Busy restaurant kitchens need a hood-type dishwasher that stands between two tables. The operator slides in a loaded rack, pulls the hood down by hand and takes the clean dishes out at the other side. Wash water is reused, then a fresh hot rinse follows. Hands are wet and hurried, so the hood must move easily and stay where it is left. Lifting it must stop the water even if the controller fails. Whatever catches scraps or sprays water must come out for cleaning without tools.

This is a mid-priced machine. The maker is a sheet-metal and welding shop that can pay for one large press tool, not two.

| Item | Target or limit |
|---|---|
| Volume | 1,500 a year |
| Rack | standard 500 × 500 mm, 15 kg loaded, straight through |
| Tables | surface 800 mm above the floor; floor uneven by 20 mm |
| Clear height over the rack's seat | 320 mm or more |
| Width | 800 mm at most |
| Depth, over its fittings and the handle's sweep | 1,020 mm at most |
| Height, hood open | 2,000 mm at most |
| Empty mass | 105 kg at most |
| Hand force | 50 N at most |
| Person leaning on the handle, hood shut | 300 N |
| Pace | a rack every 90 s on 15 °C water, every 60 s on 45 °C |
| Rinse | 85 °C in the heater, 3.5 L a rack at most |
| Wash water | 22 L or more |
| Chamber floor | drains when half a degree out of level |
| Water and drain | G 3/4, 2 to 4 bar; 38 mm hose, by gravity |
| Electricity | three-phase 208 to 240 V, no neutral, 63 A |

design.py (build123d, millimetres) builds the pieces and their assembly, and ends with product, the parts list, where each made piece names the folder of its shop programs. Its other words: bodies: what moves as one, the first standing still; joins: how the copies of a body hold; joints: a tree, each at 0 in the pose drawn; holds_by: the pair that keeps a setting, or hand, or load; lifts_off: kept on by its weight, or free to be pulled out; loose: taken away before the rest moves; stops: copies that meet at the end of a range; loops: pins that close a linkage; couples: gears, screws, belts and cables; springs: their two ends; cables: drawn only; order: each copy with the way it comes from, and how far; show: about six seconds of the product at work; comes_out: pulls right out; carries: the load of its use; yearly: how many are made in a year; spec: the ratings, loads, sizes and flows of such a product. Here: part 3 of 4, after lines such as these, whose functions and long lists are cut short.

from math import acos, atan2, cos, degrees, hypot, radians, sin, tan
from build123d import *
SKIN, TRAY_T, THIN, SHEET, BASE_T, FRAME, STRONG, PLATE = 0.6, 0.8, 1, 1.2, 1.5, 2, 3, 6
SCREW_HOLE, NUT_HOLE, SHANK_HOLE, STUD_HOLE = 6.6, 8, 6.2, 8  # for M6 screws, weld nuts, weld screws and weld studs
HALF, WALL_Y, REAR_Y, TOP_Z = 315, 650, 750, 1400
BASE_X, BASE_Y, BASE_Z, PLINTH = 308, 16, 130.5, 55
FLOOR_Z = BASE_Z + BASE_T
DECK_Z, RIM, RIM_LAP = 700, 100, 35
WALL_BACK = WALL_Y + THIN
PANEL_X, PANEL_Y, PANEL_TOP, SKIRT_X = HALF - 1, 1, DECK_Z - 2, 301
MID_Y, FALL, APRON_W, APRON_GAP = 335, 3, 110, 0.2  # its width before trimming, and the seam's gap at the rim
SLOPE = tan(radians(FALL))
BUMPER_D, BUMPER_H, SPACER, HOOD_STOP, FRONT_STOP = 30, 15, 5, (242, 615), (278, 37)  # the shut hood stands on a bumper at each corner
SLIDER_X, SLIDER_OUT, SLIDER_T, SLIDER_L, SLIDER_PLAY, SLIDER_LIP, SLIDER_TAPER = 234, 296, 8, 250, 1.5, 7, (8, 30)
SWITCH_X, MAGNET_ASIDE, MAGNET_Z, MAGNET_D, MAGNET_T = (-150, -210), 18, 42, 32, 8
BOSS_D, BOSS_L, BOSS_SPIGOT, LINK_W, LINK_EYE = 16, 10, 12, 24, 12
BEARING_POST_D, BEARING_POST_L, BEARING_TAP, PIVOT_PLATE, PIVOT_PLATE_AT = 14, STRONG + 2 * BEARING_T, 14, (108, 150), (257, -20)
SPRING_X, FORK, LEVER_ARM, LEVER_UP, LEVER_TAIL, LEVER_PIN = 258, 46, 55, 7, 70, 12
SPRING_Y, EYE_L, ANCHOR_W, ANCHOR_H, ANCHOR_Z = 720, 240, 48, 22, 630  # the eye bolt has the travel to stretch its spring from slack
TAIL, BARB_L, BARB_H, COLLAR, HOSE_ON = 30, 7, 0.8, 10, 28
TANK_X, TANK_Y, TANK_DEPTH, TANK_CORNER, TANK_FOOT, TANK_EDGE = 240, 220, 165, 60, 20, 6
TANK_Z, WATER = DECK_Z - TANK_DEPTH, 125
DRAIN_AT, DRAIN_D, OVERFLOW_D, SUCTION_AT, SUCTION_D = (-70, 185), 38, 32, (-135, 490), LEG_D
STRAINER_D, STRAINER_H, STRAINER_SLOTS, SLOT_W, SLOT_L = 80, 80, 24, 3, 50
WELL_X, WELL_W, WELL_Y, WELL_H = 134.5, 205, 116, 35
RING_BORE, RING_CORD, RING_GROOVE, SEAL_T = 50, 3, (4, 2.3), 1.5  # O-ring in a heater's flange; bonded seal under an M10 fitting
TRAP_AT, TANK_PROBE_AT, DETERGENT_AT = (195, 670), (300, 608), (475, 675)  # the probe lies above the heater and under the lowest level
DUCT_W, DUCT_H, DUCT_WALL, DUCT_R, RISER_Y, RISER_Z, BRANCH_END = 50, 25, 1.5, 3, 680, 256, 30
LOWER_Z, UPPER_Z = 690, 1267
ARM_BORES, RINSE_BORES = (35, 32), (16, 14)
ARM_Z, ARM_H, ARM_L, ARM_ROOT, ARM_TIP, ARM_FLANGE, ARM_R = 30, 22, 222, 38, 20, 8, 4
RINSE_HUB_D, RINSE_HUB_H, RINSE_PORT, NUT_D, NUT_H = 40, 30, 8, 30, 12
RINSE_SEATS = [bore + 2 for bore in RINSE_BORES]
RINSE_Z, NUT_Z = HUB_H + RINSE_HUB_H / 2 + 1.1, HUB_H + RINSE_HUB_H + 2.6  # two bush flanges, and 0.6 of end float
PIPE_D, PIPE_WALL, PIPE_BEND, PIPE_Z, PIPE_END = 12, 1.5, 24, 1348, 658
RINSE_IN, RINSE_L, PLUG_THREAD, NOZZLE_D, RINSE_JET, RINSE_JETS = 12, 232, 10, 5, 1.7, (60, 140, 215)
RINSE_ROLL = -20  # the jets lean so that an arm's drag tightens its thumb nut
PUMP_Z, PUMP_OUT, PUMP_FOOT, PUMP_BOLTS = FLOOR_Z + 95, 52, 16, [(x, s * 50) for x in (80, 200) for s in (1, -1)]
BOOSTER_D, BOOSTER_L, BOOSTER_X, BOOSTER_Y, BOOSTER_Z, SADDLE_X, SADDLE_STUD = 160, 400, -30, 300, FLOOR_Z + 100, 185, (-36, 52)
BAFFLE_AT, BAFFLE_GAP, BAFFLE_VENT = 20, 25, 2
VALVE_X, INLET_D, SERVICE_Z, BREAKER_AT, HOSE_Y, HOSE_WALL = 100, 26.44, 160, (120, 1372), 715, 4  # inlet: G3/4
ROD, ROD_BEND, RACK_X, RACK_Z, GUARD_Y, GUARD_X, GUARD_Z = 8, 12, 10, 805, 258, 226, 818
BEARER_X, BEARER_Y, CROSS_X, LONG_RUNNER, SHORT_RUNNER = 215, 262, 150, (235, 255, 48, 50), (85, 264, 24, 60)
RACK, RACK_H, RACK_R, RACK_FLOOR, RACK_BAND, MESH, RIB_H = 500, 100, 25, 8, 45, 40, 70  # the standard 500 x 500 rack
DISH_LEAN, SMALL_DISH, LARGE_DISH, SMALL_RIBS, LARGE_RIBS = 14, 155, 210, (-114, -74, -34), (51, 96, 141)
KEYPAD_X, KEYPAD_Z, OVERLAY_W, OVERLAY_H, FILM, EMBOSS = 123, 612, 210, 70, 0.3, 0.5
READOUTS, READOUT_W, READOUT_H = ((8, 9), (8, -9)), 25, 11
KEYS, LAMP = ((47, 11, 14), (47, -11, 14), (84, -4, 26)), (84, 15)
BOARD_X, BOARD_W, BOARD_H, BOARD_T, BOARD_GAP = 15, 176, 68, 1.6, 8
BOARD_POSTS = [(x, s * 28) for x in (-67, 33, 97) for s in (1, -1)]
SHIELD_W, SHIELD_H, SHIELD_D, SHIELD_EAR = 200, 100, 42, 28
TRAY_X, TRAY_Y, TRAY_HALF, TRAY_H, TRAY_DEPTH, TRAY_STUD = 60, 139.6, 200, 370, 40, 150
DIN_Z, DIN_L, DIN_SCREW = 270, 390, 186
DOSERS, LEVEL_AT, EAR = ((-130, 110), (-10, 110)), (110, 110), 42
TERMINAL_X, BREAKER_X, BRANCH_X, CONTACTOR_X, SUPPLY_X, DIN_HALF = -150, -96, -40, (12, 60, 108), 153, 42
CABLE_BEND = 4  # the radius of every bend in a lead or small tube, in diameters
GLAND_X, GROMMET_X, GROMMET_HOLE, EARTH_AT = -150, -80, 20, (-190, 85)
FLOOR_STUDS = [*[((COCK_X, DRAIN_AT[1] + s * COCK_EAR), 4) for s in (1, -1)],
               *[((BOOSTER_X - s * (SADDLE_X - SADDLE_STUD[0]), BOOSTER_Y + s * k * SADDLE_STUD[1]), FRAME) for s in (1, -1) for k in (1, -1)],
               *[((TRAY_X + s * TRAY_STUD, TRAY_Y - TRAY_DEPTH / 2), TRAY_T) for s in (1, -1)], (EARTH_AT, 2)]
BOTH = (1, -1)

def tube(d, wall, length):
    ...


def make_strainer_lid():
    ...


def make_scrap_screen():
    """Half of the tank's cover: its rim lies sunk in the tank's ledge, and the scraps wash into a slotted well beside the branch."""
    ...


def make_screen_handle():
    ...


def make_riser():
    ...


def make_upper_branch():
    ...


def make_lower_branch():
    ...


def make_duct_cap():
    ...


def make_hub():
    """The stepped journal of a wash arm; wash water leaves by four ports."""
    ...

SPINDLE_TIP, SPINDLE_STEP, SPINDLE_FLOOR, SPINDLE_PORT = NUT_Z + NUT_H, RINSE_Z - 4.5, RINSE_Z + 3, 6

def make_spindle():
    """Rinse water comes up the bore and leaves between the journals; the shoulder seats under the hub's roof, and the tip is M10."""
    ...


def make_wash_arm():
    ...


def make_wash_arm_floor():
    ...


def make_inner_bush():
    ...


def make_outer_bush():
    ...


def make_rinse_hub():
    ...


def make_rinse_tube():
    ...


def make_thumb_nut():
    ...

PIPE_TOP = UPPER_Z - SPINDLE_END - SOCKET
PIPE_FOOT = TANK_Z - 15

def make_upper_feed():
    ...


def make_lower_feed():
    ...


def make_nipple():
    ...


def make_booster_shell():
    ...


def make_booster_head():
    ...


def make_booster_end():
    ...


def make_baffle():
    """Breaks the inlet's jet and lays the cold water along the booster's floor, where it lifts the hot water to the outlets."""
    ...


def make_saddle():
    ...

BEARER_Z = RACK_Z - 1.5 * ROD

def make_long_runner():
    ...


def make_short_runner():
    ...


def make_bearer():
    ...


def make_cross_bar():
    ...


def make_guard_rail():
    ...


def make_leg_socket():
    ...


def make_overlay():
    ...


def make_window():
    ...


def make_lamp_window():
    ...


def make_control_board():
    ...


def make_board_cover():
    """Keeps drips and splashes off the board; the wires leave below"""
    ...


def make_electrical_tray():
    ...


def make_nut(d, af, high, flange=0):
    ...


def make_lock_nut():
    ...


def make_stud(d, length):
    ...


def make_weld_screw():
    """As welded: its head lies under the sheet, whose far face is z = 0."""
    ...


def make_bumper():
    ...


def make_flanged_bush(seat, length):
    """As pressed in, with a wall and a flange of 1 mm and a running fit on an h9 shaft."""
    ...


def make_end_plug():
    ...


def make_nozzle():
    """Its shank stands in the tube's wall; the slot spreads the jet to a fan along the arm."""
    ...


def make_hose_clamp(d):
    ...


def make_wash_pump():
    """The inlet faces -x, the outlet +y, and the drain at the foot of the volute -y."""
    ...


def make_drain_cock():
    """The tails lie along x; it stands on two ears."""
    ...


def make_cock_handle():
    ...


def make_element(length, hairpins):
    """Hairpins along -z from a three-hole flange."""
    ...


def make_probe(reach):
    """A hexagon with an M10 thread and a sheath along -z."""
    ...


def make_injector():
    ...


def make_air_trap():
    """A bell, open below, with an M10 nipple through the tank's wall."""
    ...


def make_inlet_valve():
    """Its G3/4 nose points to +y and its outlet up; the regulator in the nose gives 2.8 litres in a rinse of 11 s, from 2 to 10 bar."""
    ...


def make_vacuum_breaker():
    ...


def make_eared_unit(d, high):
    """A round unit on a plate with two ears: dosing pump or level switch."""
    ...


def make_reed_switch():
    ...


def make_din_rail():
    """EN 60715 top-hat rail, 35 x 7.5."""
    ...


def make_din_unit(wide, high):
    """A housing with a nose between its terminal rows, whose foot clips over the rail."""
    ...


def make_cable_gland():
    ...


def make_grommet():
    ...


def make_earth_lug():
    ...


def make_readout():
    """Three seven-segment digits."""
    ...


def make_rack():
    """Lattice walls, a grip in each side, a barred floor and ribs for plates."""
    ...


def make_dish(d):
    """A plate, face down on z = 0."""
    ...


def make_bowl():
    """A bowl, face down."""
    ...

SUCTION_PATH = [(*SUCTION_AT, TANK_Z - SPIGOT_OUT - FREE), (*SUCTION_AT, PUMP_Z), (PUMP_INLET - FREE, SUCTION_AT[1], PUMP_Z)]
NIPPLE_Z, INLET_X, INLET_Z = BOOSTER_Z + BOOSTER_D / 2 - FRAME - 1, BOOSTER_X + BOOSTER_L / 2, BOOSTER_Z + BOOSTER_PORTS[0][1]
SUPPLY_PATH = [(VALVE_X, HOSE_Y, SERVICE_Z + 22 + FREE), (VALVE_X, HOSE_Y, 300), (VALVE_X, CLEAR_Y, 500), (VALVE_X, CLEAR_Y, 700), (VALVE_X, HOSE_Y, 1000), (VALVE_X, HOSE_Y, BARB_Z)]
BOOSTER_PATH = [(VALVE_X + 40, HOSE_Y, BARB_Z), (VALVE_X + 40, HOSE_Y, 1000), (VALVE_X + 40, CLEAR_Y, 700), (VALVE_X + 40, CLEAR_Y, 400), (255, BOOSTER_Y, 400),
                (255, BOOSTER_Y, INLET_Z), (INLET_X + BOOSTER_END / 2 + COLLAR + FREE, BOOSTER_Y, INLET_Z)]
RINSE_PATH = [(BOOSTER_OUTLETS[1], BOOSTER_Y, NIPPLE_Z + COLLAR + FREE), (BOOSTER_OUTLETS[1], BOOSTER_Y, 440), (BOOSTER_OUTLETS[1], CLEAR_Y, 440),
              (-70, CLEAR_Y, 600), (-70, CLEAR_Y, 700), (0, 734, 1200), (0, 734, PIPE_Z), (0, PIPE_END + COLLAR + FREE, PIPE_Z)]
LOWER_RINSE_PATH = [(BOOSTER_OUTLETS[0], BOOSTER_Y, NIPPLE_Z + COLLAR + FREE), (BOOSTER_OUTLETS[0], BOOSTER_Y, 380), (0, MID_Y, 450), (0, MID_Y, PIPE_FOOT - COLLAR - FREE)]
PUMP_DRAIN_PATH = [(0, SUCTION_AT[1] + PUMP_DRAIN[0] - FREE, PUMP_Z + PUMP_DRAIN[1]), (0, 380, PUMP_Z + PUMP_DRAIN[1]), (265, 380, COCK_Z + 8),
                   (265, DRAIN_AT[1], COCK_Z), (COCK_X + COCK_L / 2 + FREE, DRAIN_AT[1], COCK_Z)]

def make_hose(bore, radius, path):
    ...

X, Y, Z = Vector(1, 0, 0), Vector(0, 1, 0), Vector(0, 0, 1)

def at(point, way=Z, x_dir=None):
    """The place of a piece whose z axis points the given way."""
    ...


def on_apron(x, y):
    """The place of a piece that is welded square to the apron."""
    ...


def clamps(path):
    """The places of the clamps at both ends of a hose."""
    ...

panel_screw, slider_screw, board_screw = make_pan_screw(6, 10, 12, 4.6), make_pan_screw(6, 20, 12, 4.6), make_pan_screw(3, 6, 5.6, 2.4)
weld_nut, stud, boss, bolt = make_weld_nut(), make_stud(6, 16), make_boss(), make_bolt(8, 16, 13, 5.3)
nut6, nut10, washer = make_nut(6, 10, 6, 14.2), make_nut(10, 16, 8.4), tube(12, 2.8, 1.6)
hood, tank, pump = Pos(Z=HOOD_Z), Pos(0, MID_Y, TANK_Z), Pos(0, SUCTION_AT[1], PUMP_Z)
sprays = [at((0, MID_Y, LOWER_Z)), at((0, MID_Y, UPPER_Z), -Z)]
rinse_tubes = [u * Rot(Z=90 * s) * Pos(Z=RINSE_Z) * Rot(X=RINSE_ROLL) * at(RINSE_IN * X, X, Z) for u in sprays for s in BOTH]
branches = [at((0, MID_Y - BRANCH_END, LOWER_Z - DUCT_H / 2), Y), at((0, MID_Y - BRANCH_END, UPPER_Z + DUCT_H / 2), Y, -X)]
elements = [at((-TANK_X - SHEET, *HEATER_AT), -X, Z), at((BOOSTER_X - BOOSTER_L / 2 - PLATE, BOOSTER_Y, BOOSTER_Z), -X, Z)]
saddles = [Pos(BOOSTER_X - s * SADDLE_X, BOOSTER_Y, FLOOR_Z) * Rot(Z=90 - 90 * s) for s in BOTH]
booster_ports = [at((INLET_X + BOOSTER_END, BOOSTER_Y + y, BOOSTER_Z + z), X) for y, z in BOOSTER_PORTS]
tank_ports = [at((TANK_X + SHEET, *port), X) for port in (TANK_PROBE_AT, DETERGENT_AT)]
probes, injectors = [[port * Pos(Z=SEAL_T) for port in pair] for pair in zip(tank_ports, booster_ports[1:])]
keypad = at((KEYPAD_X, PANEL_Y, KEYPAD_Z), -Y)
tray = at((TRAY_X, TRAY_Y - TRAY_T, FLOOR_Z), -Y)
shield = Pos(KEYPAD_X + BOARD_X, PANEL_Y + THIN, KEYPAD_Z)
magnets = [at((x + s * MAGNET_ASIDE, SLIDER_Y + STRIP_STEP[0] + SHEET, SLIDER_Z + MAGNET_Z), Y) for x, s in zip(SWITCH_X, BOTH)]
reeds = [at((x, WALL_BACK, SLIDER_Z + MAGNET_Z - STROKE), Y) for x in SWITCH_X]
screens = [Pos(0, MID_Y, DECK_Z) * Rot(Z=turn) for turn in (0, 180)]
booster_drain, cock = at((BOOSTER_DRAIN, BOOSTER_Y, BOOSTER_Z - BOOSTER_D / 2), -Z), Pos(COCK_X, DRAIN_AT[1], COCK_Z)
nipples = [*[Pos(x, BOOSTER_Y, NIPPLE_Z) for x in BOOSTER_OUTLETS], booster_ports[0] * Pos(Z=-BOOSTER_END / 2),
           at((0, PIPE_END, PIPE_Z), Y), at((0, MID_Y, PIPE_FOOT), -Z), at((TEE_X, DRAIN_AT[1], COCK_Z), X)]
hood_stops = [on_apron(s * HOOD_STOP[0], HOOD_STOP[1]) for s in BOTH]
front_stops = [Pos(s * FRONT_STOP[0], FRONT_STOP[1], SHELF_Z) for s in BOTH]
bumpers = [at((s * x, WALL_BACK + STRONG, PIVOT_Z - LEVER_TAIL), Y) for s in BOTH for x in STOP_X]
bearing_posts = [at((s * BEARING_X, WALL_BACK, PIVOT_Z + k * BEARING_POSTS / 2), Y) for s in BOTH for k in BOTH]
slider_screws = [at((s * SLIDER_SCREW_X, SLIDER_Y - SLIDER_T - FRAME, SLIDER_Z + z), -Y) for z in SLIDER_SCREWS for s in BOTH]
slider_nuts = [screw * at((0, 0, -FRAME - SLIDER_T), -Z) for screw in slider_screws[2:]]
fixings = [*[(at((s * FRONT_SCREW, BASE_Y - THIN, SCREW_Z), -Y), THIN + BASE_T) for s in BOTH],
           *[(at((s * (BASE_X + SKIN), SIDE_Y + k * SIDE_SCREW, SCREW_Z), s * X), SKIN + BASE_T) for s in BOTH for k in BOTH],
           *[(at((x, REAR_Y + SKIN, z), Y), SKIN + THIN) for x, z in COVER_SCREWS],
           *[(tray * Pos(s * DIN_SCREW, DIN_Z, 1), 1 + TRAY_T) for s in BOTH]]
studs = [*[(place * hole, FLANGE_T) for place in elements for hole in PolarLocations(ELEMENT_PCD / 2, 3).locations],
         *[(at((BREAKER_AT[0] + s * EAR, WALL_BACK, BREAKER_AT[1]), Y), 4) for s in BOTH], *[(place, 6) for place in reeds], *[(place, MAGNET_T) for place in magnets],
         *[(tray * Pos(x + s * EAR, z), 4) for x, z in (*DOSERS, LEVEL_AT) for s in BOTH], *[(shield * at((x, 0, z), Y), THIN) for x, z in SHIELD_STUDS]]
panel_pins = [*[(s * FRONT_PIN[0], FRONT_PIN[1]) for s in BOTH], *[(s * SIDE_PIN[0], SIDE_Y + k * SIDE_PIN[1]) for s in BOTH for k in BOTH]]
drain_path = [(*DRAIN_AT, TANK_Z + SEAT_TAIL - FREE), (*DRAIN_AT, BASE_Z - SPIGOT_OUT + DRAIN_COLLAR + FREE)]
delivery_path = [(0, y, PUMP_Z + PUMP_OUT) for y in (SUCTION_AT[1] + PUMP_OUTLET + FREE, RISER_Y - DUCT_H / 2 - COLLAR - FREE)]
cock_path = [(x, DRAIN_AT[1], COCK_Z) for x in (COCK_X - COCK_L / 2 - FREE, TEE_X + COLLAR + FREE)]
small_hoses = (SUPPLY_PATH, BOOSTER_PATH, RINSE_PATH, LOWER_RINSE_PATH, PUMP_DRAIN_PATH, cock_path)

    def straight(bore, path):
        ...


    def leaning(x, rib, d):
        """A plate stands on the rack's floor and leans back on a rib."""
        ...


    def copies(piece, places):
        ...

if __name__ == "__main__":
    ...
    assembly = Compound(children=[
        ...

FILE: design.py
        Pos(*SUCTION_AT, TANK_Z + THIN + STRAINER_H) * make_strainer_lid(),  # Strainer lid-1
        *copies(make_scrap_screen(), screens),  # Scrap screen
        *copies(make_screen_handle(), [place * Pos(WELL_X, 0, -FRAME) for place in screens]),  # Screen handle

        *copies(Torus((RING_BORE + RING_CORD) / 2, RING_CORD / 2), [place * Pos(Z=RING_GROOVE[1] / 2) for place in elements]),  # Heater O-ring

        *copies(tube(16, 2.65, SEAL_T), [*tank_ports, *booster_ports[1:], at((TANK_X, *TRAP_AT), -X)]),  # Bonded seal
        Pos(0, RISER_Y, RISER_Z) * make_riser(),  # Riser-1
        at((0, MID_Y - BRANCH_END, LOWER_Z - DUCT_H / 2), Y) * make_lower_branch(),  # Lower branch-1
        branches[1] * make_upper_branch(),  # Upper branch-1
        *copies(make_duct_cap(), [*branches, Pos(0, RISER_Y, RISER_Z)]),  # Duct cap
        *copies(make_hub(), sprays),  # Hub
        *copies(make_spindle(), sprays),  # Spindle
        *copies(make_wash_arm_floor(), [u * Pos(Z=ARM_Z) for u in sprays]),  # Wash arm floor
        *copies(make_wash_arm(), [u * Pos(Z=ARM_Z + SHEET) for u in sprays]),  # Wash arm
        *copies(make_inner_bush(), [u * Pos(Z=ARM_Z) for u in sprays]),  # Inner bush
        *copies(make_outer_bush(), [u * at((0, 0, ARM_Z + ARM_H), -Z) for u in sprays]),  # Outer bush
        *copies(make_rinse_hub(), [u * Pos(Z=RINSE_Z) * Rot(Z=90) for u in sprays]),  # Rinse hub
        *copies(make_rinse_tube(), rinse_tubes),  # Rinse tube
        *copies(make_nozzle(), [place * at((PIPE_D / 2, 0, z), X, Z) for place in rinse_tubes for z in RINSE_JETS]),  # Nozzle
        *copies(make_flanged_bush(RINSE_SEATS[0], 12), [u * at((0, 0, RINSE_Z - RINSE_HUB_H / 2), -Z) for u in sprays]),  # Inner rinse bush
        *copies(make_flanged_bush(RINSE_SEATS[1], 12), [u * Pos(Z=RINSE_Z + RINSE_HUB_H / 2) for u in sprays]),  # Outer rinse bush
        *copies(make_end_plug(), [place * Pos(Z=RINSE_L) for place in rinse_tubes]),  # End plug
        *copies(make_thumb_nut(), [u * Pos(Z=NUT_Z) for u in sprays]),  # Thumb nut
        Pos(0, MID_Y, PIPE_TOP) * make_upper_feed(),  # Upper feed-1
        Pos(0, MID_Y, PIPE_FOOT) * make_lower_feed(),  # Lower feed-1
        at((BOOSTER_X, BOOSTER_Y, BOOSTER_Z), X) * make_booster_shell(),  # Booster shell-1
        at((BOOSTER_X - BOOSTER_L / 2, BOOSTER_Y, BOOSTER_Z), -X) * make_booster_head(),  # Booster head-1
        at((INLET_X, BOOSTER_Y, BOOSTER_Z), X) * make_booster_end(),  # Booster end-1
        at((INLET_X - BAFFLE_AT, BOOSTER_Y, BOOSTER_Z), X) * make_baffle(),  # Baffle-1
        booster_drain * boss,  # Drain boss-1
        booster_drain * Pos(Z=BOSS_L) * tube(14, 2.65, 1),  # Drain seal-1
        booster_drain * Pos(Z=BOSS_L + 1) * bolt,  # Drain bolt-1
        *copies(make_nipple(), nipples),  # Nipple
        *copies(make_saddle(), saddles),  # Saddle
        *copies(make_long_runner(), [Pos(0, MID_Y + s * LONG_RUNNER[0], RACK_Z - ROD / 2) for s in BOTH]),  # Long runner
        *copies(make_short_runner(), [Pos(0, MID_Y + s * SHORT_RUNNER[0], RACK_Z - ROD / 2) for s in BOTH]),  # Short runner
        *copies(make_bearer(), [Pos(s * BEARER_X, MID_Y, BEARER_Z) for s in BOTH]),  # Bearer
        *copies(make_cross_bar(), [Pos(s * CROSS_X, MID_Y, BEARER_Z) for s in BOTH]),  # Cross bar
        *copies(make_guard_rail(), [Pos(0, MID_Y, GUARD_Z) * Rot(Z=turn) * Pos(0, GUARD_Y) for turn in (0, 180)]),  # Guard rail
        *copies(make_leg_socket(), [on_apron(s * BEARER_X, MID_Y + k * BEARER_Y) for s in BOTH for k in BOTH]),  # Leg socket
        keypad * make_overlay(),  # Overlay-1
        keypad * Pos(READOUTS[0][0], 0) * make_window(),  # Window-1
        keypad * Pos(*LAMP) * make_lamp_window(),  # Lamp window-1
        keypad * Pos(Z=-BOARD_GAP - BOARD_T) * make_control_board(),  # Control board-1
        *copies(make_readout(), [keypad * Pos(*point, -BOARD_GAP) for point in READOUTS]),  # Readout
        *copies(tube(4.2, 0.6, BOARD_GAP), [keypad * at(point, -Z) for point in BOARD_POSTS]),  # Standoff
        *copies(board_screw, [keypad * at((*point, -BOARD_GAP - BOARD_T), -Z) for point in BOARD_POSTS]),  # Board screw
        shield * make_board_cover(),  # Board cover-1
        Pos(TRAY_X, TRAY_Y, FLOOR_Z) * make_electrical_tray(),  # Electrical tray-1
        tray * Pos(0, DIN_Z) * make_din_rail(),  # DIN rail-1
        tray * Pos(TERMINAL_X, DIN_Z) * make_din_unit(50, 50),  # Terminal block-1
        tray * Pos(BREAKER_X, DIN_Z) * make_din_unit(54, 72),  # Circuit breaker-1
        tray * Pos(BRANCH_X, DIN_Z) * make_din_unit(54, 72),  # Branch breaker-1
        *copies(make_din_unit(45, 85), [tray * Pos(x, DIN_Z) for x in CONTACTOR_X]),  # Contactor
        tray * Pos(SUPPLY_X, DIN_Z) * make_din_unit(40, 88),  # Power supply-1
        *copies(make_eared_unit(60, 70), [tray * Pos(*point) for point in DOSERS]),  # Dosing pump
        tray * Pos(*LEVEL_AT) * make_eared_unit(56, 35),  # Level switch-1
        pump * make_wash_pump(),  # Wash pump-1
        *copies(bolt, [at((x, SUCTION_AT[1] + y, BASE_Z), -Z) for x, y in PUMP_BOLTS]),  # Pump bolt
        cock * make_drain_cock(),  # Drain cock-1
        cock * make_cock_handle(),  # Cock handle-1
        elements[0] * make_element(380, 2),  # Tank heater-1
        elements[1] * make_element(370, 3),  # Booster element-1
        *copies(make_probe(70), probes),  # Probe
        *copies(make_injector(), injectors),  # Injector
        Pos(TANK_X - SEAL_T, *TRAP_AT) * make_air_trap(),  # Air trap-1
        Pos(VALVE_X, REAR_Y - THIN - BASE_T, SERVICE_Z) * make_inlet_valve(),  # Inlet valve-1
        at((VALVE_X, REAR_Y - THIN, SERVICE_Z), Y) * make_nut(INLET_D, 32, 5.5),  # Back nut-1
        Pos(BREAKER_AT[0], WALL_BACK, BREAKER_AT[1]) * make_vacuum_breaker(),  # Vacuum breaker-1
        at((GLAND_X, REAR_Y - THIN, SERVICE_Z), Y) * make_cable_gland(),  # Cable gland-1
        at((GLAND_X, REAR_Y - THIN - BASE_T, SERVICE_Z), -Y) * make_nut(32, 41, 7),  # Gland nut-1
        at((GROMMET_X, REAR_Y - THIN, SERVICE_Z), Y) * make_grommet(),  # Grommet-1
        *copies(make_reed_switch(), reeds),  # Hood switch
        *copies(tube(MAGNET_D, (MAGNET_D - STUD_HOLE) / 2, MAGNET_T), magnets),  # Hood magnet
        Pos(*EARTH_AT, FLOOR_Z) * make_earth_lug(),  # Earth lug-1
        make_hose(SUCTION_D, 55, SUCTION_PATH),  # Suction hose-1
        straight(DRAIN_D, delivery_path),  # Delivery hose-1
        straight(DRAIN_D, drain_path),  # Drain hose-1
        make_hose(PIPE_D, 35, SUPPLY_PATH),  # Supply hose-1
        make_hose(PIPE_D, 35, BOOSTER_PATH),  # Booster hose-1
        make_hose(PIPE_D, 35, RINSE_PATH),  # Upper rinse hose-1
        make_hose(PIPE_D, 35, LOWER_RINSE_PATH),  # Lower rinse hose-1
        make_hose(PIPE_D, 24, PUMP_DRAIN_PATH),  # Volute hose-1
        straight(PIPE_D, cock_path),  # Cock hose-1
        *copies(make_hose_clamp(SUCTION_D + 2 * HOSE_WALL), clamps(SUCTION_PATH)),  # Suction clamp
        *copies(make_hose_clamp(DRAIN_D + 2 * HOSE_WALL), clamps(delivery_path) + clamps(drain_path)),  # Hose clamp
        *copies(make_hose_clamp(PIPE_D + 2 * HOSE_WALL), [place for path in small_hoses for place in clamps(path)]),  # Rinse clamp
        *copies(panel_screw, [place for place, grip in fixings]),  # Panel screw
        *copies(slider_screw, slider_screws),  # Slider screw
        *copies(weld_nut, [place * at((0, 0, -grip), -Z) for place, grip in fixings + [(screw, FRAME + SLIDER_T + SHEET) for screw in slider_screws[:2]]]),  # Weld nut
        *copies(make_weld_screw(), [Pos(*point, BASE_Z) for point, grip in FLOOR_STUDS]),  # Weld screw
        *copies(stud, [place for place, grip in studs]),  # Stud
        *copies(nut6, [*[Pos(*point, FLOOR_Z + grip) for point, grip in FLOOR_STUDS], *[place * Pos(Z=grip) for place, grip in studs]]),  # Flange nut
        *copies(washer, slider_nuts),  # Washer
        *copies(make_lock_nut(), [place * Pos(Z=1.6) for place in slider_nuts]),  # Lock nut
        *copies(make_stud(8, 12), bumpers + front_stops),  # Short stud
        *copies(make_stud(8, 10), hood_stops),  # Stop stud
        *copies(make_stud(6, 10), [at((*pin, DECK_Z), -Z) for pin in panel_pins]),  # Panel pin
        *copies(tube(20, 4.75, SPACER), bumpers + front_stops),  # Spacer
        *copies(make_bumper(), [*[place * Pos(Z=STRONG) for place in hood_stops], *[place * Pos(Z=SPACER) for place in bumpers + front_stops]]),  # Bumper
        *copies(bolt, [place * Pos(Z=BEARING_POST_L + PLATE) for place in bearing_posts]),  # Bearing bolt
        *copies(nut10, [*[at((s * SPRING_X, SPRING_Y, ANCHOR_Z), -Z) for s in BOTH], *[port * at((0, 0, -SHEET), -Z) for port in tank_ports], at((TANK_X + SHEET, *TRAP_AT), X)]),  # Nut
        Pos(RACK_X, MID_Y, RACK_Z) * make_rack(),  # Rack-1
        *copies(make_dish(SMALL_DISH), [leaning(4 * MESH * k, rib, SMALL_DISH) for rib in SMALL_RIBS for k in (-1, 0, 1)]),  # Small plate
        *copies(make_dish(LARGE_DISH), [leaning(3 * MESH * s, rib, LARGE_DISH) for rib in LARGE_RIBS for s in BOTH]),  # Large plate
        *copies(make_bowl(), [Pos(RACK_X + 112 * (k - 1.5), MID_Y - 185, RACK_Z + RACK_FLOOR) for k in range(4)]),  # Bowl
    ])

def n(name, *numbers):
    """The names of copies: those numbered, or from the first number to the second with ... between."""
    if ... in numbers:
        numbers = range(numbers[0], numbers[-1] + 1)
    return [f"{name}-{k}" for k in numbers or (1,)]

def join(kind, first, second):
    """Joins copies pair by pair; a single copy on one side is joined to all on the other."""
    count = max(len(first), len(second))
    return [[first[k * len(first) // count], second[k * len(second) // count], kind] for k in range(count)]


def put(names, way=None, travel=60, **more):
    return {"put": names, **({"from": way, "travel": travel} if way else {}), **more}


def group(name, steps, way=None, travel=60, **more):
    return [{"group": name, "steps": steps}, put(["@" + name], way, travel, **more)]


def made(names, material, finish):
    return {name: {"folder": name.lower().replace(" ", "_"), "material": material, "finish": finish} for name in names.split(", ")}


def bought(name, material="stainless steel 304", finish="stainless steel", **more):
    return {"bought": name, "material": material, "finish": finish, **more}


def thread(male, d, pitch, start, end):
    start, end = [(0, 0, p) if isinstance(p, (int, float)) else p for p in (start, end)]
    return {"male": male, "d": d, "pitch": pitch, "from": start, "to": end}


def hose(name):
    return bought(name, "rubber EPDM", "black rubber", flexible=True)


def leads(d, colours, *corners):
    """Cores side by side, straight from corner to corner of the frame, with an arc round each corner."""
    corners, colours, r = [Vector(corner) for corner in corners], colours.split(), CABLE_BEND * d
    ways = [(b - a).normalized() for a, b in zip(corners, corners[1:])]
    path = [(corners[0], ways[0])]
    for corner, a, b in zip(corners[1:], ways, ways[1:]):
        half = radians(a.get_angle(b)) / 2
        path += [(corner - a * r * tan(half), a), (corner + (b - a).normalized() * r * (1 / cos(half) - 1), (a + b).normalized()), (corner + b * r * tan(half), b)]
    path.append((corners[-1], ways[-1]))
    return [{"d": d, "finish": colour + " rubber", "through": [["frame", tuple(point + (X + Y) * d * (k - (len(colours) - 1) / 2)), tuple(way)] for point, way in path]}
            for k, colour in enumerate(colours)]


def on_tray(x, z, out):
    return TRAY_X + x, TRAY_Y - TRAY_T - out, FLOOR_Z + z


def terminal(x, row, out, reach=25):
    """The straight way out of the upper (1) or lower (-1) terminals of a unit on the rail."""
    return [on_tray(x, DIN_Z + row * (DIN_HALF + z), out) for z in (0, reach)]


def barb(place, s, high, reach):
    """The straight way out of a barb under a dosing pump or the level switch."""
    return [on_tray(place[0] + 12 * s, place[1] - 40 - z, high - 10) for z in (0, reach)]


def plug(x, z):
    """The way out of a plug on the board and down under its cover; leads from higher up hang further back."""
    y = 32 + z / 4
    return [(KEYPAD_X + x, PANEL_Y + BOARD_GAP + BOARD_T, KEYPAD_Z + z), *[(KEYPAD_X + x, y, KEYPAD_Z + low) for low in (z, -SHIELD_H / 2 - 15)]]


ROLLER = "guide roller 25 x 10, acetal tyre on a sealed stainless ball bearing, stud M8"
COCK = "mini ball valve with 12 mm hose tails, mounting ears and T handle, stainless"
PIECES = {
    **made("Base, Leg, Leg insert, Leg plate, Foot, Corner post, Column, Column cap, Rear cover, Slot cover, Deck, Front panel, Side panel, Rail, Stop plate, Corner plate, Hood shell, Hood right, "
           "Hood left, Slider post right, Slider post left, Doubler, Splash strip, Roller carrier, Gutter, Axle, Lever, Stop pad, Spring pin, Link, Pivot plate, Bearing post, Bearing strap, "
           "Spring anchor, Tank, Drain seat, Overflow tube, Bail, Drain spigot, Hose spigot, Suction spigot, Strainer ring, Strainer drum, Strainer lid, Scrap screen, Screen handle, "
           "Riser, Lower branch, Upper branch, Duct cap, Hub, Spindle, Wash arm floor, Wash arm, Rinse hub, Rinse tube, Thumb nut, Upper feed, Lower feed, "
           "Booster shell, Booster head, Booster end, Baffle, Nipple, Saddle, Leg socket, Board cover, Electrical tray", "stainless steel 304", "stainless steel"),
    **{name: made("Boss", "stainless steel 304", "stainless steel")["Boss"] for name in ("Link boss", "Roller boss", "Drain boss")},
    **made("Handle, Long runner, Short runner, Bearer, Cross bar, Guard rail", "stainless steel 304", "polished stainless steel"),
    **made("Slider, Bearing half, Hook shoe, Inner bush, Outer bush", "acetal (POM)", "light grey plastic"),
    **made("Foot pad", "rubber EPDM", "black rubber"),
    **made("Spring", "spring steel", "zinc steel"),
    **made("Overlay", "PET", "#0f83bd plastic"),
    **made("Window, Lamp window", "PET", "clear"),
    **made("Control board", "FR4", "green"),
    "Foot stud": bought("ROD M12x60"),
    "Panel screw": bought("ISO7045 M6x10"),
    "Slider screw": bought("ISO7045 M6x20"),  # the two in weld nuts go in with thread lock
    "Board screw": bought("ISO7045 M3x6"),
    "Standoff": bought("STANDOFF M3x8"),  # of the hardened grade that is sold for clinching into stainless sheet
    "Washer": bought("ISO7089 M6"),
    "Lock nut": bought("ISO7040 M6"),
    **{name: bought("ISO4017 M8x16") for name in ("Bearing bolt", "Pump bolt", "Drain bolt")},  # bearing and pump bolts with thread lock
    "Nut": bought("ISO4032 M10"),
    "O-ring": bought("ORING 32x2.5", "rubber EPDM", "black rubber"),
    "Heater O-ring": bought("ORING 50x3", "rubber EPDM", "black rubber"),
    "Bonded seal": bought("bonded seal M10, 10.7 x 16 x 1.5, stainless with EPDM lip"),
    "Drain seal": bought("bonded seal M8, 8.7 x 14 x 1, stainless with EPDM lip"),
    **{name: bought("self-adhesive closed-cell EPDM foam tape 8 x 3", "foam", "black rubber") for name in ("Front tape", "Side tape")},
    "Spacer": bought("round spacer M10 x 5, bore 10.5, outside 20, stainless"),
    "Roller stud": bought(ROLLER, threads=[thread(True, 8, 1.25, 0, -10)]),  # with thread lock
    "Roller": bought(ROLLER, "acetal (POM)", "white plastic"),
    "Nozzle": bought("weld-in flat fan rinse nozzle, orifice 1.7 mm, stainless"),
    "Flange nut": bought("serrated flange nut M6, DIN 6923, stainless A2", threads=[thread(False, 6, 1, 0, 6)]),
    "Weld nut": bought("hexagon weld nut M6, DIN 929, stainless A2", threads=[thread(False, 6, 1, -0.7, 5)]),
    "Weld screw": bought("projection weld screw M6 x 16, DIN 34817, stainless A2", threads=[thread(True, 6, 1, 2, 16)]),
    "Stud": bought("weld stud M6 x 16, ISO 13918 PT, stainless A2", threads=[thread(True, 6, 1, 2, 16)]),
    "Short stud": bought("weld stud M8 x 12, ISO 13918 PT, stainless A2", threads=[thread(True, 8, 1.25, 2, 12)]),
    "Stop stud": bought("weld stud M8 x 10, ISO 13918 PT, stainless A2", threads=[thread(True, 8, 1.25, 2, 10)]),
    "Panel pin": bought("unthreaded weld pin 6 x 10, ISO 13918 UT, stainless A2"),
    "Shoulder screw": bought("low-head shoulder screw 10 x 8, M8, stainless A2, thread lock", threads=[thread(True, 8, 1.25, 0, -10)]),
    "Eye bolt": bought("eye bolt DIN 444 M10 x 240, stainless A2", threads=[thread(True, 10, 1.5, -20, -EYE_L)]),
    "Long nut": bought("long nut DIN 6334 M10 x 30, stainless A2", threads=[thread(False, 10, 1.5, 0, 30)]),  # stands out of the anchor for a spanner
    "End plug": bought("screw plug DIN908 M10x1, stainless A2", threads=[thread(True, 10, 1, 0, -8)]),
    "Link bush": bought("flanged plain bush 10 x 12 x 7, flange 18, plastic", "filled pa6 with solid lubricant", "dark grey plastic"),
    **{name: bought(f"flanged plain bush {d} x {d + 2} x 12, flange {d + 8}, plastic, grade for hot water and food", "PPS-GF40", "dark grey plastic")
       for name, d in zip(("Inner rinse bush", "Outer rinse bush"), RINSE_BORES)},
    "Bumper": bought("rubber buffer 30 x 15, one stainless plate tapped M8 x 8", "rubber EPDM", "black rubber", threads=[thread(False, 8, 1.25, 0, 8)]),
    "Suction clamp": bought("worm-drive hose clamp 50-70, stainless"),
    "Hose clamp": bought("worm-drive hose clamp 32-50, stainless"),
    "Rinse clamp": bought("worm-drive hose clamp 12-22, stainless"),
    "Suction hose": hose("elbow hose 50 mm, EPDM"),
    **{name: hose("hose 38 mm, EPDM") for name in ("Delivery hose", "Drain hose")},
    **{name: hose("braided hose 12 mm, EPDM, 10 bar") for name in ("Supply hose", "Lower rinse hose", "Cock hose")},
    **{name: hose("formed braided hose 12 mm, EPDM, 10 bar") for name in ("Booster hose", "Upper rinse hose", "Volute hose")},
    "Wash pump": bought("dishwasher wash pump 230 V 750 W, three-phase, with thermal protector", "PP-GF30", "dark grey plastic", grams=8500,
                        threads=[thread(False, 8, 1.25, (*bolt, FLOOR_Z - PUMP_Z), (*bolt, FLOOR_Z - PUMP_Z + PUMP_FOOT)) for bolt in PUMP_BOLTS]),
    "Drain cock": bought(COCK, grams=120),
    "Cock handle": bought(COCK, finish="blue plastic", grams=20),
    "Tank heater": bought("flanged immersion heater 230 V 3000 W with safety cut-out", grams=700),
    "Booster element": bought("flanged immersion heater 230 V 12000 W, three-phase, with safety cut-out", grams=1200),
    "Probe": bought("NTC temperature probe 10k, M10", threads=[thread(True, 10, 1.5, 0, -12)]),
    "Injector": bought("dosing injection valve M10, stainless", threads=[thread(True, 10, 1.5, 0, -12)]),
    "Air trap": bought("dishwasher air trap M10", "PP", "white plastic", threads=[thread(True, 10, 1.5, (0, 0, 0), (14, 0, 0))]),
    "Inlet valve": bought("water inlet solenoid valve G3/4 with 15 l/min flow regulator, 24 V 8 W, 10 bar", "PA6-GF30", "white plastic", grams=150, threads=[thread(True, INLET_D, 1.814, (0, 0, 0), (0, 23, 0))]),
    "Back nut": bought("back nut G3/4, stainless", threads=[thread(False, INLET_D, 1.814, 0, 5.5)]),
    "Vacuum breaker": bought("vacuum breaker for 12 mm hose", "PP", "white plastic", grams=120),
    "Dosing pump": bought("peristaltic dosing pump 24 V 4 W", "PP", "dark grey plastic", grams=280),
    "Level switch": bought("level pressure switch 100/60 mm of water", "PP", "white plastic", grams=60),
    "Hood switch": bought("reed switch, potted, normally open, 1.5 A 50 W, pull-in 2 to 3 mT", "PA6", "black plastic", grams=10),
    "Hood magnet": bought("potted ring magnet 32 x 8 x 8, axially magnetised", "ferrite", "black plastic", grams=25),
    "DIN rail": bought("DIN rail 35 x 7.5 x 390, stainless A2"),
    "Terminal block": bought("DIN rail terminal block, 4 poles, 16 mm2, 76 A", "PA6 V0", "grey plastic", grams=120),
    "Circuit breaker": bought("miniature circuit breaker, 3 poles, C 63 A", "PA6 V0", "white plastic", grams=350),
    "Branch breaker": bought("miniature circuit breaker, 3 poles, C 20 A", "PA6 V0", "white plastic", grams=350),  # tank heater, pump and supply
    "Contactor": bought("contactor, 3 poles, 40 A, coil 24 V DC", "PA6 V0", "dark grey plastic", grams=450),
    "Power supply": bought("DIN rail power supply 230 V to 24 V 60 W, fused", "PC V0", "grey plastic", grams=250),
    "Cable gland": bought("nylon cable gland for a 20 mm cable, entry M32 x 1.5", "PA6", "light grey plastic", threads=[thread(True, 32, 1.5, 0, -10)]),
    "Gland nut": bought("lock nut M32 x 1.5, nylon", "PA6", "light grey plastic", threads=[thread(False, 32, 1.5, 0, 7)]),
    "Grommet": bought("rubber grommet for a 20 mm hole, 20 x 15, 1.5 mm panel", "rubber EPDM", "black rubber", flexible=True),
    "Earth lug": bought("bare ring terminal 10 mm2, M6, earth", "copper", "tin"),
    "Readout": bought("LED display, three digits, 7 mm, red", "PC", "dark red plastic", grams=2),
    "Rack": bought("dish rack 500 x 500 x 100", "PP", "#66747f plastic"),
    **{name: bought(f"porcelain {name.lower()}", "porcelain", "white", prop=True) for name in ("Small plate", "Large plate", "Bowl")},
}
PIECES["Overlay"]["flexible"] = True
PIECES["Rinse tube"]["threads"] = [thread(False, 10, 1, RINSE_L - PLUG_THREAD, RINSE_L)]
PIECES["Bearing post"]["threads"] = [thread(False, 8, 1.25, BEARING_POST_L - BEARING_TAP, BEARING_POST_L)]
PIECES["Spindle"]["threads"] = [thread(True, 10, 1.5, NUT_Z + 2.5, SPINDLE_TIP)]
PIECES["Thumb nut"]["threads"] = [thread(False, 10, 1.5, 0, NUT_H)]

UP, DOWN, RIGHT, LEFT, BACK, FORTH = (0, 0, 1), (0, 0, -1), (1, 0, 0), (-1, 0, 0), (0, 1, 0), (0, -1, 0)
SIDES = ((1, RIGHT, LEFT), (2, LEFT, RIGHT))  # the number of a copy, and the ways outward and inward
OVER_PLINTH, OUT_OF_TANK, STOP_WAY = [(0, -30, 0), (0, 0, 70), (0, 200, 0)], [(0, 0, 320), (0, -700, 0)], (0, -SLOPE, 1)
DISHES = n("Small plate", 1, ..., 9) + n("Large plate", 1, ..., 6) + n("Bowl", 1, ..., 4)
DIN_UNITS = n("Terminal block") + n("Circuit breaker") + n("Branch breaker") + n("Contactor", 1, 2, 3) + n("Power supply")
RUNNERS, HOOD_SIDES, SLIDER_POSTS = n("Long runner", 1, 2) + n("Short runner", 1, 2), n("Hood right") + n("Hood left"), n("Slider post right") + n("Slider post left")
HOSES = [("Suction hose-1", n("Suction clamp", 1, 2), ["Suction spigot-1", "Wash pump-1"]),
         ("Delivery hose-1", n("Hose clamp", 1, 2), ["Wash pump-1", "Hose spigot-1"]),
         ("Drain hose-1", n("Hose clamp", 3, 4), ["Drain seat-1", "Drain spigot-1"]),
         ("Supply hose-1", n("Rinse clamp", 1, 2), ["Inlet valve-1", "Vacuum breaker-1"]),
         ("Booster hose-1", n("Rinse clamp", 3, 4), ["Vacuum breaker-1", "Nipple-3"]),
         ("Upper rinse hose-1", n("Rinse clamp", 5, 6), ["Nipple-2", "Nipple-4"]),
         ("Lower rinse hose-1", n("Rinse clamp", 7, 8), ["Nipple-1", "Nipple-5"]),
         ("Volute hose-1", n("Rinse clamp", 9, 10), ["Wash pump-1", "Drain cock-1"]),
         ("Cock hose-1", n("Rinse clamp", 11, 12), ["Drain cock-1", "Nipple-6"])]

JOINS = [
    # Joints that hold water are TIG welded all round, passivated and leak tested; the tank's bead runs round its apron, along the rim and the wall
    *join("weld", n("Deck"), n("Tank") + n("Column")), *join("weld", n("Tank"), n("Column")),
    *join("weld", n("Tank"), n("Drain seat") + n("Suction spigot") + n("Lower branch") + n("Lower feed")),
    *join("weld", n("Column"), n("Upper branch") + n("Lower branch") + n("Upper feed")),
    *join("weld", n("Riser"), n("Lower branch") + n("Upper branch") + n("Duct cap", 3) + n("Hose spigot")),
    *[j for part in ("Duct cap", "Hub", "Spindle") for j in join("weld", n("Lower branch") + n("Upper branch"), n(part, 1, 2))],
    *join("weld", n("Spindle", 1, 2), n("Lower feed") + n("Upper feed")),
    *join("weld", n("Booster end") + n("Upper feed") + n("Lower feed") + n("Drain spigot"), n("Nipple", 3, ..., 6)),
    *join("weld", n("Booster shell"), n("Booster head") + n("Booster end") + n("Nipple", 1, 2) + n("Drain boss")),
    *join("weld", n("Rinse hub", 1, 2), n("Rinse tube", 1, ..., 4)), *join("weld", n("Rinse tube", 1, ..., 4), n("Nozzle", 1, ..., 12)),
    *join("weld", n("Hood shell"), HOOD_SIDES),
    # The bumpers' plates are TIG welded along every edge that meets a sheet, so that no crevice stays; the apron's bead is dressed under a stop plate
    *[j for part in (n("Tank"), n("Column"), n("Rail", 1, 2)) for j in join("weld", part, n("Stop plate", 1, 2))],
    *join("weld", n("Deck"), n("Corner plate", 1, 2)), *[j for part in (n("Hood shell"), HOOD_SIDES) for j in join("weld", part, n("Corner plate", 3, 4))],
    # A wash arm's flange is roller seam welded all round
    *join("weld", n("Wash arm", 1, 2), n("Wash arm floor", 1, 2)),
    # The handle is welded in a jig that holds its journals in line and sets the levers' angle; the outer levers have no bead on the bearings' side
    *join("weld", n("Handle"), n("Axle") + n("Lever", 1, ..., 4) + n("Link boss", 1, 3)), *join("weld", n("Spring pin", 1, 2), n("Lever", 1, ..., 4)),
    *join("weld", n("Lever", 1, ..., 4), n("Stop pad", 1, ..., 4)),
    # The rest is TIG stitched; its laps are spot welded, foot studs plug welded, and weld studs set by capacitor discharge
    *join("weld", n("Base"), n("Leg", 1, ..., 4) + n("Leg plate", 1, 2) + n("Corner post", 1, 2) + n("Column") + n("Drain spigot")),
    *join("weld", n("Leg", 1, ..., 4), n("Leg insert", 1, ..., 4)), *join("weld", n("Foot", 1, ..., 4), n("Foot stud", 1, ..., 4)),
    *join("weld", n("Column"), n("Column cap") + n("Gutter") + n("Rail", 1, 2) + n("Pivot plate", 1, 2) + n("Spring anchor") + n("Stud", 7, ..., 10)),
    *join("weld", n("Deck"), n("Corner post", 1, 2) + n("Panel pin", 1, ..., 6)),
    *join("weld", n("Tank"), n("Rail", 1, 2) + n("Leg socket", 1, ..., 4) + n("Stop stud", 1, 2)), *join("weld", n("Corner plate", 1, 2), n("Short stud", 5, 6)),
    *join("weld", n("Pivot plate", 1, 2), n("Bearing post", 1, ..., 4)), *join("weld", n("Pivot plate", 1, 2), n("Short stud", 1, ..., 4)),
    *join("weld", n("Tank"), n("Stud", 1, 2, 3)), *join("weld", n("Booster head"), n("Stud", 4, 5, 6)),
    *join("weld", n("Booster shell"), n("Baffle") + n("Saddle", 1, 2)),
    *join("weld", n("Strainer drum"), n("Strainer lid") + n("Strainer ring")), *join("weld", n("Overflow tube"), n("Bail")),
    *join("weld", n("Scrap screen", 1, 2), n("Screen handle", 1, 2)),
    *join("weld", HOOD_SIDES, SLIDER_POSTS), *join("weld", HOOD_SIDES, n("Doubler", 1, 2)), *join("weld", n("Doubler", 1, 2), n("Link boss", 2, 4)),
    *join("weld", SLIDER_POSTS, n("Roller carrier", 1, 2)), *join("weld", n("Roller carrier", 1, 2), n("Roller boss", 1, ..., 4)),
    *[j for bar in n("Bearer", 1, 2) + n("Cross bar", 1, 2) for j in join("weld", [bar], RUNNERS)],
    *[j for bar in n("Cross bar", 1, 2) for j in join("weld", [bar], n("Guard rail", 1, 2))],
    *join("weld", n("Splash strip"), n("Stud", 11, 12)), *join("weld", n("Electrical tray"), n("Stud", 13, ..., 18)),
    *join("weld", n("Front panel"), n("Stud", 19, 20)), *join("weld", n("Rear cover", 2), n("Slot cover", 1, 2)),
    # Weld nuts and weld screws are projection welded in their holes while the sheets are single
    *join("weld", n("Base"), n("Weld nut", 1, ..., 6) + n("Weld screw", 1, ..., 9)), *join("weld", n("Column"), n("Weld nut", 7, ..., 14)),
    *join("weld", n("Electrical tray"), n("Weld nut", 15, 16)), *join("weld", n("Splash strip"), n("Weld nut", 17, 18)),
    *join("press", n("Front panel"), n("Standoff", 1, ..., 6)), *join("press", n("Link", 1, 2), n("Link bush", 1, ..., 4)),
    *[j for bush in ("Inner rinse bush", "Outer rinse bush") for j in join("press", n("Rinse hub", 1, 2), n(bush, 1, 2))],  # their flanges are trapped between hub and thumb nut
    *join("snap", n("Wash arm floor", 1, 2), n("Inner bush", 1, 2)), *join("snap", n("Wash arm", 1, 2), n("Outer bush", 1, 2)),
    *join("snap", n("Spring pin", 1, 2), n("Hook shoe", 1, 2)),  # the hook holds a shoe still while the pin turns
    *join("snap", n("DIN rail"), DIN_UNITS), *join("solder", n("Control board"), n("Readout", 1, 2)),
    *join("glue", n("Foot", 1, ..., 4), n("Foot pad", 1, ..., 4)), *join("glue", n("Overlay"), n("Front panel") + n("Window") + n("Lamp window")),
    *join("glue", n("Front panel") + n("Side panel", 1, 2), n("Front tape") + n("Side tape", 1, 2)),
    # a hose is stretched over the barb of each tail and clamped behind it
    *[j for name, clips, ends in HOSES for j in join("clamp", [name], clips) + join("press", [name], ends)],
    *join("press", n("Drain seat"), n("O-ring")),  # it lies in its groove
    *join("snap", n("Base"), n("Grommet")),
    *join("rests", n("Tank"), n("Scrap screen", 1, 2) + n("Bearer", 1, 2) + n("Strainer ring")),
    *join("rests", n("Drain seat"), n("Overflow tube")),  # the O-ring grips it too
    *join("rests", n("Rack"), DISHES),
]


def branch_steps(k, pipe, out, back):
    return [put(n(pipe)), put(n("Duct cap", k), FORTH), put(n("Hub", k), out), put(n("Spindle", k), back, 140)]


def arm_steps(k, out, back):
    wash = [put(n("Wash arm floor", k)), put(n("Wash arm", k), out), put(n("Inner bush", k), back), put(n("Outer bush", k), out)]
    ends = ((2 * k - 1, BACK if k == 1 else FORTH), (2 * k, FORTH if k == 1 else BACK))
    rinse = [put(n("Rinse hub", k)), *[put(n("Rinse tube", i), way) for i, way in ends],
             *[put(n("Nozzle", 3 * i - 2, ..., 3 * i), (out[2] * way[1] * sin(radians(RINSE_ROLL)), 0, out[2] * cos(radians(RINSE_ROLL)))) for i, way in ends],
             *[put(n("End plug", i), way) for i, way in ends], put(n("Outer rinse bush", k), out), put(n("Inner rinse bush", k), back)]
    path = [(0, 0, 140 * out[2]), (0, -700, 0)]
    return [*group(f"wash arm {k}", wash, path=path), *group(f"rinse arm {k}", rinse, path=path), put(n("Thumb nut", k), path=path)]


ORDER = [
    # the weldment of the body
    put(n("Base")), put(n("Leg plate", 1, 2), UP), put(n("Weld nut", 1, 2), BACK), put(n("Weld nut", 3, 4), LEFT), put(n("Weld nut", 5, 6), RIGHT),
    put(n("Weld screw", 1, ..., 9), DOWN), put(n("Drain spigot"), UP, 100), put(n("Nipple", 6), RIGHT), put(n("Leg", 1, ..., 4), DOWN), put(n("Leg insert", 1, ..., 4), DOWN),
    put(n("Corner post", 1, 2), UP),
    *group("column", [put(n("Column")), put(n("Weld nut", 7, ..., 14), FORTH), put(n("Stud", 7, ..., 10), BACK, 20),
                      *[step for k in (1, 2) for step in group(f"pivot {k}", [put(n("Pivot plate", k)), put(n("Short stud", 2 * k - 1, 2 * k), BACK),
                                                                              put(n("Bearing post", 2 * k - 1, 2 * k), BACK)], UP, 200)]], UP, 100),
    *group("deck", [put(n("Deck")), put(n("Tank"), UP, 280), put(n("Drain seat") + n("Suction spigot") + n("Panel pin", 1, ..., 6), DOWN),
                    put(n("Stud", 1, 2, 3), LEFT), put(n("Leg socket", 1, ..., 4) + n("Stop stud", 1, 2) + n("Corner plate", 1, 2), UP), put(n("Short stud", 5, 6), UP)], UP, 900),
    put(n("Rail", 1, 2), FORTH), put(n("Stop plate", 1, 2), STOP_WAY, 20),
    *group("lower branch", branch_steps(1, "Lower branch", UP, DOWN), path=[(0, -125, 0), (0, 0, 250)]), put(n("Lower feed"), DOWN, 160), put(n("Nipple", 5), DOWN),
    *group("upper branch", [*branch_steps(2, "Upper branch", DOWN, UP), put(n("Upper feed"), UP)], FORTH, 100), put(n("Gutter"), FORTH),
    *group("riser", [put(n("Riser")), put(n("Duct cap", 3), DOWN), put(n("Hose spigot"), FORTH)], BACK, 160),
    put(n("Spring anchor"), path=[(0, -1, 0), (0, 0, 850)]), put(n("Nipple", 4), BACK), put(n("Column cap"), UP),
    *[step for k in range(1, 5) for step in group(f"foot {k}", [put(n("Foot", k)), put(n("Foot stud", k), UP), put(n("Foot pad", k), DOWN)], DOWN)],
    # heaters, pump and fittings
    put(n("Heater O-ring", 1), LEFT), put(n("Tank heater"), LEFT, 450), put(n("Flange nut", 10, 11, 12), LEFT),
    put(n("Bonded seal", 1, 2), RIGHT), put(n("Probe") + n("Injector"), RIGHT, 90), put(n("Nut", 3, 4) + n("Bonded seal", 5), LEFT, 80), put(n("Air trap"), LEFT), put(n("Nut", 5), RIGHT),
    put(n("Drain cock") + n("Cock handle"), UP, 80), put(n("Flange nut", 1, 2), UP),
    # the pump slides back on the floor, which pushes its hose onto the riser, and is bolted from below
    *group("pump", [put(n("Wash pump")), put(n("Delivery hose"), BACK), put(n("Hose clamp", 1, 2), BACK, 110)], path=[(0, -TAIL, 0), (0, 0, 70), (450, 0, 0)]),
    put(n("Pump bolt", 1, ..., 4), DOWN),
    *group("booster", [put(n("Booster shell")), put(n("Baffle"), RIGHT), put(n("Booster head"), LEFT), put(n("Booster end"), RIGHT), put(n("Nipple", 1, 2), UP),
                       put(n("Nipple", 3), RIGHT), put(n("Saddle", 1, 2) + n("Drain boss"), DOWN), put(n("Stud", 4, 5, 6), LEFT), put(n("Heater O-ring", 2), LEFT), put(n("Booster element"), LEFT, 450),
                       put(n("Flange nut", 13, 14, 15), LEFT), put(n("Bonded seal", 3, 4), RIGHT), put(n("Probe", 2) + n("Injector", 2), RIGHT, 90)], path=[(0, 0, 70), (-600, 0, 0)]),
    put(n("Drain seal"), DOWN), put(n("Drain bolt"), DOWN),
    *[put(n("Flange nut", k, k + 1), path=[(0, 0, 60), (s * 200, 0, 0)]) for k, s in ((3, -1), (5, 1))],
    put(n("Inlet valve"), path=OVER_PLINTH), put(n("Back nut") + n("Cable gland") + n("Grommet"), BACK), put(n("Gland nut"), path=OVER_PLINTH),
    put(n("Earth lug"), UP), put(n("Flange nut", 9), UP),
    put(n("Spacer", 1, ..., 4), BACK, 20), put(n("Spacer", 5, 6), UP, 20), put(n("Bumper", 1, 2), STOP_WAY, 20), put(n("Bumper", 3, ..., 6), BACK, 20), put(n("Bumper", 7, 8), UP, 20),
    # handle, hood and springs
    put(n("Bearing half", 1, 2), BACK, 110),
    *group("handle", [put(n("Handle")), put(n("Lever", 2), LEFT, 100), put(n("Lever", 4), RIGHT, 100), put(n("Spring pin", 1), LEFT), put(n("Spring pin", 2), RIGHT),
                      put(n("Lever", 1), LEFT), put(n("Lever", 3), RIGHT), put(n("Axle"), UP), put(n("Stop pad", 1, ..., 4), FORTH),
                      *[step for k, out, inward in SIDES for step in (
                          put(n("Link boss", 2 * k - 1), inward),
                          *group(f"link {k}", [put(n("Link", k)), put(n("Link bush", 2 * k - 1), out), put(n("Link bush", 2 * k), inward)], inward),
                          put(n("Shoulder screw", 2 * k - 1), inward))]], path=[(0, 130, 0), (0, 0, 400)]),
    put(n("Bearing half", 3, 4), BACK, 90), put(n("Bearing strap", 1, 2), BACK, 70), put(n("Bearing bolt", 1, ..., 4), BACK, 70),
    *arm_steps(2, DOWN, UP),
    *group("hood", [put(n("Hood shell")), *[step for k, out, inward in SIDES for step in (
        put([HOOD_SIDES[k - 1]], out), put([SLIDER_POSTS[k - 1]] + n("Doubler", k), inward), put(n("Link boss", 2 * k), out),
        *group(f"carrier {k}", [put(n("Roller carrier", k)), put(n("Roller boss", 2 * k - 1, 2 * k), inward)], BACK))], put(n("Corner plate", 3, 4), UP),
        *[step for k, out, inward in SIDES for step in (put(n("Slider", k), inward), *[put(n("Roller stud", i) + n("Roller", i), inward) for i in (2 * k - 1, 2 * k)])],
        put(n("Slider screw", 3, ..., 6), FORTH), put(n("Washer", 1, ..., 4), BACK), put(n("Lock nut", 1, ..., 4), BACK)], UP, 500),
    put(n("Shoulder screw", 2), RIGHT), put(n("Shoulder screw", 4), LEFT),
    *group("splash strip", [put(n("Splash strip")), put(n("Weld nut", 17, 18) + n("Stud", 11, 12), BACK), put(n("Hood magnet", 1, 2), BACK), put(n("Flange nut", 20, 21), BACK)],
           path=[(0, 0, -100), (0, -700, 0)]),
    put(n("Slider screw", 1, 2), FORTH),

    *[step for k in (1, 2) for step in group(f"spring rod {k}", [put(n("Eye bolt", k)), put(n("Long nut", k), DOWN, 220)], path=[(0, 0, 205), (0, 100, 0)])],

    put(n("Hook shoe", 1, 2), path=[(0, 0, 28), (0, 60, 0)]),
    # a spring is hooked slack on its shoe and its raised eye bolt, and the nut under the anchor stretches it; here it goes in at its fitted length
    put(n("Spring", 1, 2), BACK), put(n("Nut", 1, 2), path=[(0, 0, -185), (0, 100, 0)]),
    # hoses and electrics; a hose is bent into place and pushed home with its clamps already on it
    put(n("Vacuum breaker") + n("Hood switch", 1, 2), BACK, 120), put(n("Flange nut", 16, ..., 19), BACK),
    *[step for name, clips, ends in HOSES if name != "Delivery hose-1" for step in (put([name], in_place="threaded"), *[put([clip], along=name) for clip in clips])],
    *group("tray", [put(n("Electrical tray")), put(n("Weld nut", 15, 16), BACK), put(n("Stud", 13, ..., 18) + n("DIN rail"), FORTH),
                    put(n("Panel screw", 15, 16), FORTH), put(DIN_UNITS + n("Dosing pump", 1, 2) + n("Level switch"), FORTH, 100),
                    put(n("Flange nut", 22, ..., 27), FORTH)], path=[(0, 0, 20), (0, -45, 0), (0, 0, 40), (0, -200, 0)]),
    put(n("Flange nut", 7, 8), path=[(0, 0, 20), (0, -70, 0), (0, 0, 45), (0, -200, 0)]),
    # loose parts of the tank, panels and the load
    put(n("O-ring"), UP), *group("overflow", [put(n("Overflow tube")), put(n("Bail"), UP)], path=OUT_OF_TANK),
    *group("strainer", [put(n("Strainer drum")), put(n("Strainer lid"), UP), put(n("Strainer ring"), DOWN)], path=OUT_OF_TANK),
    *[step for k in (1, 2) for step in group(f"screen {k}", [put(n("Scrap screen", k)), put(n("Screen handle", k), UP)], UP, 140)],
    *arm_steps(1, UP, DOWN),
    *group("rack support", [put(n("Bearer", 1, 2) + n("Cross bar", 1, 2)), put(RUNNERS, UP), put(n("Guard rail", 1, 2), UP)], UP, 120),
    *group("front panel", [put(n("Front panel")), put(n("Stud", 19, 20), BACK), put(n("Standoff", 1, ..., 6), FORTH), put(n("Overlay"), FORTH), put(n("Window") + n("Lamp window"), BACK),
                           *group("board", [put(n("Control board")), put(n("Readout", 1, 2), FORTH)], BACK), put(n("Board screw", 1, ..., 6), BACK),
                           put(n("Board cover"), BACK), put(n("Flange nut", 28, 29), BACK), put(n("Front tape"), UP)], path=[(0, 0, -12), (0, -60, 0)]),
    put(n("Panel screw", 1, 2), FORTH),
    *[step for k, out, inward in SIDES for step in (
        *group(f"side {k}", [put(n("Side panel", k)), put(n("Side tape", k), UP)], path=[(0, 0, -12), (60 * out[0], 0, 0)]), put(n("Panel screw", 2 * k + 1, 2 * k + 2), out))],
    put(n("Rear cover"), BACK), *group("upper cover", [put(n("Rear cover", 2)), put(n("Slot cover", 1, 2), BACK, 80)], BACK, 80), put(n("Panel screw", 7, ..., 14), BACK),
    put(n("Rack"), RIGHT, 600), put(DISHES, UP, 110),
]

# Wiring for the machine's rated supply of 208 to 240 V between three phases, without a neutral, and small tubes.
# The panels are earthed through their screws, and the earthed deck parts the hood from all that is live
PHASES, MAINS, LOW_VOLTS = "brown black grey", "brown black", "red blue"
EARTH_X, EARTH_Z = TERMINAL_X - 18, FLOOR_Z + 3.4
